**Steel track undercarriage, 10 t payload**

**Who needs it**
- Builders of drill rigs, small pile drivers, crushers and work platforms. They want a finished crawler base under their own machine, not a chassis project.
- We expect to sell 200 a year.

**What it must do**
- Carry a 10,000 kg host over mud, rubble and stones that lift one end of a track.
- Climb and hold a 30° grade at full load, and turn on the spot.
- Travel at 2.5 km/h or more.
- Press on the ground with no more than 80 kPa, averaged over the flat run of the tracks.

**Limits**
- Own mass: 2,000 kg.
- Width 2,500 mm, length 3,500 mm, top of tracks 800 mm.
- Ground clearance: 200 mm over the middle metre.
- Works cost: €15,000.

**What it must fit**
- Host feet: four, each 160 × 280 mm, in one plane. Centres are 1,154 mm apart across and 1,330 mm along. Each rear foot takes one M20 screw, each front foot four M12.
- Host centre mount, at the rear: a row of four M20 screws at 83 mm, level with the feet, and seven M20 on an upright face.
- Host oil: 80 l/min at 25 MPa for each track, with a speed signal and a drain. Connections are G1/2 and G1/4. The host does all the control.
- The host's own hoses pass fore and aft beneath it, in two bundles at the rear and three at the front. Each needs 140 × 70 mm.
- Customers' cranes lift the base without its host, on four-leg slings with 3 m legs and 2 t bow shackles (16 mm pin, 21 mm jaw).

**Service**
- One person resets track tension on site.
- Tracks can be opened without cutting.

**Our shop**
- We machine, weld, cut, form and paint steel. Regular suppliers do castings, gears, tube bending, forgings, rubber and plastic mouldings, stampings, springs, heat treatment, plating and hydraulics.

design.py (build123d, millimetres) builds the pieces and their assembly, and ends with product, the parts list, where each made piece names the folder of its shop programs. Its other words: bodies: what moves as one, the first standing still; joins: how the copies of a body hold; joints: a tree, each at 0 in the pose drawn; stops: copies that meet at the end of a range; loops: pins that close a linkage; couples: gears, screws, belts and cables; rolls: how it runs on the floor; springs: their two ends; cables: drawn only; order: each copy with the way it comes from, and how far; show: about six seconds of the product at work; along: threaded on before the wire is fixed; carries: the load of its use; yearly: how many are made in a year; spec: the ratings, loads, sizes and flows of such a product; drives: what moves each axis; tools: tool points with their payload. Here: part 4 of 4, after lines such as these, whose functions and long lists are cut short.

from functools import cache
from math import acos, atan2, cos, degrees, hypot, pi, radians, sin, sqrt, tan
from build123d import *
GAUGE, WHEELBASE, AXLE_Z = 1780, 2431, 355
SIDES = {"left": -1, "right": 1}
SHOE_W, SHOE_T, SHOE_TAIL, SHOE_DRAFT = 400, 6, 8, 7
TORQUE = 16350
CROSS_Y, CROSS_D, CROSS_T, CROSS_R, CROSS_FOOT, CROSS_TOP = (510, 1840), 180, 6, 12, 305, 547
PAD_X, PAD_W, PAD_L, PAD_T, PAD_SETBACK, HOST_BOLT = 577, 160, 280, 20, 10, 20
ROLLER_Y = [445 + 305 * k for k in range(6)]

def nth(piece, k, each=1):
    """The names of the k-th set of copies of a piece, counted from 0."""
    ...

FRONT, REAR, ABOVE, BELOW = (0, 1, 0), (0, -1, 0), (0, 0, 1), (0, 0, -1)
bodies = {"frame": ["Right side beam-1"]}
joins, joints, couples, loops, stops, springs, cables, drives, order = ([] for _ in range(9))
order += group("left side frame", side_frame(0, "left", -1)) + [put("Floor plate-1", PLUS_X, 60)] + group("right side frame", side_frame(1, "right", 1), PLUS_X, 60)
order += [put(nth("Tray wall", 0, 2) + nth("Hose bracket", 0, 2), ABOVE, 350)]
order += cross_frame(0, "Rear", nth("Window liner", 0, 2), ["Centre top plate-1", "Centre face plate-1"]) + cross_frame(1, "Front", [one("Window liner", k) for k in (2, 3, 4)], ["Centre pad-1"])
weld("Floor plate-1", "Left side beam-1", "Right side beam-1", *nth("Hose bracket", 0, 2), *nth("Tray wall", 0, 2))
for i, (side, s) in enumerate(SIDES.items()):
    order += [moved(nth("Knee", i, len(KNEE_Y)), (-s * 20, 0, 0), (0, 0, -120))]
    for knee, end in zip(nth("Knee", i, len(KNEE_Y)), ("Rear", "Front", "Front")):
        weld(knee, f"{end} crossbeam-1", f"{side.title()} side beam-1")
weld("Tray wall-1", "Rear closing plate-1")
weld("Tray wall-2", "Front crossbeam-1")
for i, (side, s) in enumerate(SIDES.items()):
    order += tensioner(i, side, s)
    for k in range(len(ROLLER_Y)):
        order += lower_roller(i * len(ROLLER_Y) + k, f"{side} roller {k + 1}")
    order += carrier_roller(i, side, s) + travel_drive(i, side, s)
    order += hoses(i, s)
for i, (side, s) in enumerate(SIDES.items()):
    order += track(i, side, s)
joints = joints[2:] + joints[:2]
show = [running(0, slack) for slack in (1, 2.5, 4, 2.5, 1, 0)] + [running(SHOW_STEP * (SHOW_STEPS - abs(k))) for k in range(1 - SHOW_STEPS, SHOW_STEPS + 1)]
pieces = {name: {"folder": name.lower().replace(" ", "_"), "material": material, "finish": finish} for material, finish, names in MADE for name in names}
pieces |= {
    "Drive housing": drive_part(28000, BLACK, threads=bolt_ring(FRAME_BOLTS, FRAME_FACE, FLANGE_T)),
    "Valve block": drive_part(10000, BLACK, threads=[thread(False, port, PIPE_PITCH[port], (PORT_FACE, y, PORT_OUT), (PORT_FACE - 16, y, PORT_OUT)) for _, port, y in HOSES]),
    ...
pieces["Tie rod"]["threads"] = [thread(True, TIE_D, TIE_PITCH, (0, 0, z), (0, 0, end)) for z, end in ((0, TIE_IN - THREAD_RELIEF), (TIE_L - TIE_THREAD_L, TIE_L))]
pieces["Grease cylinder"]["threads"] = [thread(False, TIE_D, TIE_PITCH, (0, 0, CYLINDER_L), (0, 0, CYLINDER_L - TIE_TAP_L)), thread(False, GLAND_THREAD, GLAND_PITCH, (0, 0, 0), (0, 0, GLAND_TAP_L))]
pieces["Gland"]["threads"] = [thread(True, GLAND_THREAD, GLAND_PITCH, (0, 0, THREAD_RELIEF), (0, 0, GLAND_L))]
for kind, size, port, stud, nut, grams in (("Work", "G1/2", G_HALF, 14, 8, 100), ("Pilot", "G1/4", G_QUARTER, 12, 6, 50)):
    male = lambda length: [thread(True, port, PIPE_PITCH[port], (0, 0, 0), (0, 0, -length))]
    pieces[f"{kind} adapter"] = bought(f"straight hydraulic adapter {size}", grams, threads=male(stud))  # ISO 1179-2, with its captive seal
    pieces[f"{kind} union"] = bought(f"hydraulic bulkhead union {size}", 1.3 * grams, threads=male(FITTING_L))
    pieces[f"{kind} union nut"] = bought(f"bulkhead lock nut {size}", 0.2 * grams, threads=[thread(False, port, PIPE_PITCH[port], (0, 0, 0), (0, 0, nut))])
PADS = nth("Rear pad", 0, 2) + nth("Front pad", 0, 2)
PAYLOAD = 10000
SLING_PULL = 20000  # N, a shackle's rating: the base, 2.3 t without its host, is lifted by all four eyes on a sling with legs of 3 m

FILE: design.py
product = {
    "name": "Steel track undercarriage, 10 t",
    "yearly": 200,
    "pieces": pieces, "bodies": bodies, "joins": joins, "joints": joints, "stops": stops, "loops": loops, "couples": couples, "springs": springs, "drives": drives,
    # The host stands on the four pads; the point is its centre
    "tools": [{"on": "Centre top plate-1", "at": [0, (CROSS_Y[0] + CROSS_Y[1] + PAD_L) / 2, CROSS_TOP + PAD_T], "payload_kg": PAYLOAD}],
    "rolls": {"along": list(FRONT), "wheels": [[f"{side} roller {k + 1}", *bodies[f"{side} roller {k + 1}"][:2]] for side in SIDES for k in (0, len(ROLLER_Y) - 1)]},
    # There are no electrics: the host feeds each drive through four unions on its hose bracket.
    # Work lines A and B, 1/2 inch compact two-wire hose that bends to a radius of 90, 25 MPa, 80 l/min: counterbalance spool and motor; their pressure also lifts the brake.
    # Speed pilot, 1/4 inch, 2 to 7 MPa: the swash plate's piston. Case drain, 1/4 inch, under 0.3 MPa: to the host's tank.
    # The host's stop cuts its pump, and the springs set both brakes.
    "cables": cables,
    "order": order,
    "show": show,
    "carries": [{"on": PADS, "newtons": round(PAYLOAD * 9.81)}],
    "spec": {"grams": 2000000, "size": [GAUGE + SHOE_W, None, None], "mates": [["Work union-1", "G1/2"], ["Pilot union-1", "G1/4"]],
             "loads": [{"joint": f"{side} sprocket", "newton_metres": TORQUE} for side in SIDES] + [{"in": copy, "bar": 600} for copy in nth("Grease cylinder", 0, 2)]
             + [{"on": copy, "newtons": SLING_PULL, "way": list(ABOVE)} for copy in nth("Lifting eye", 0, 4)]},
}
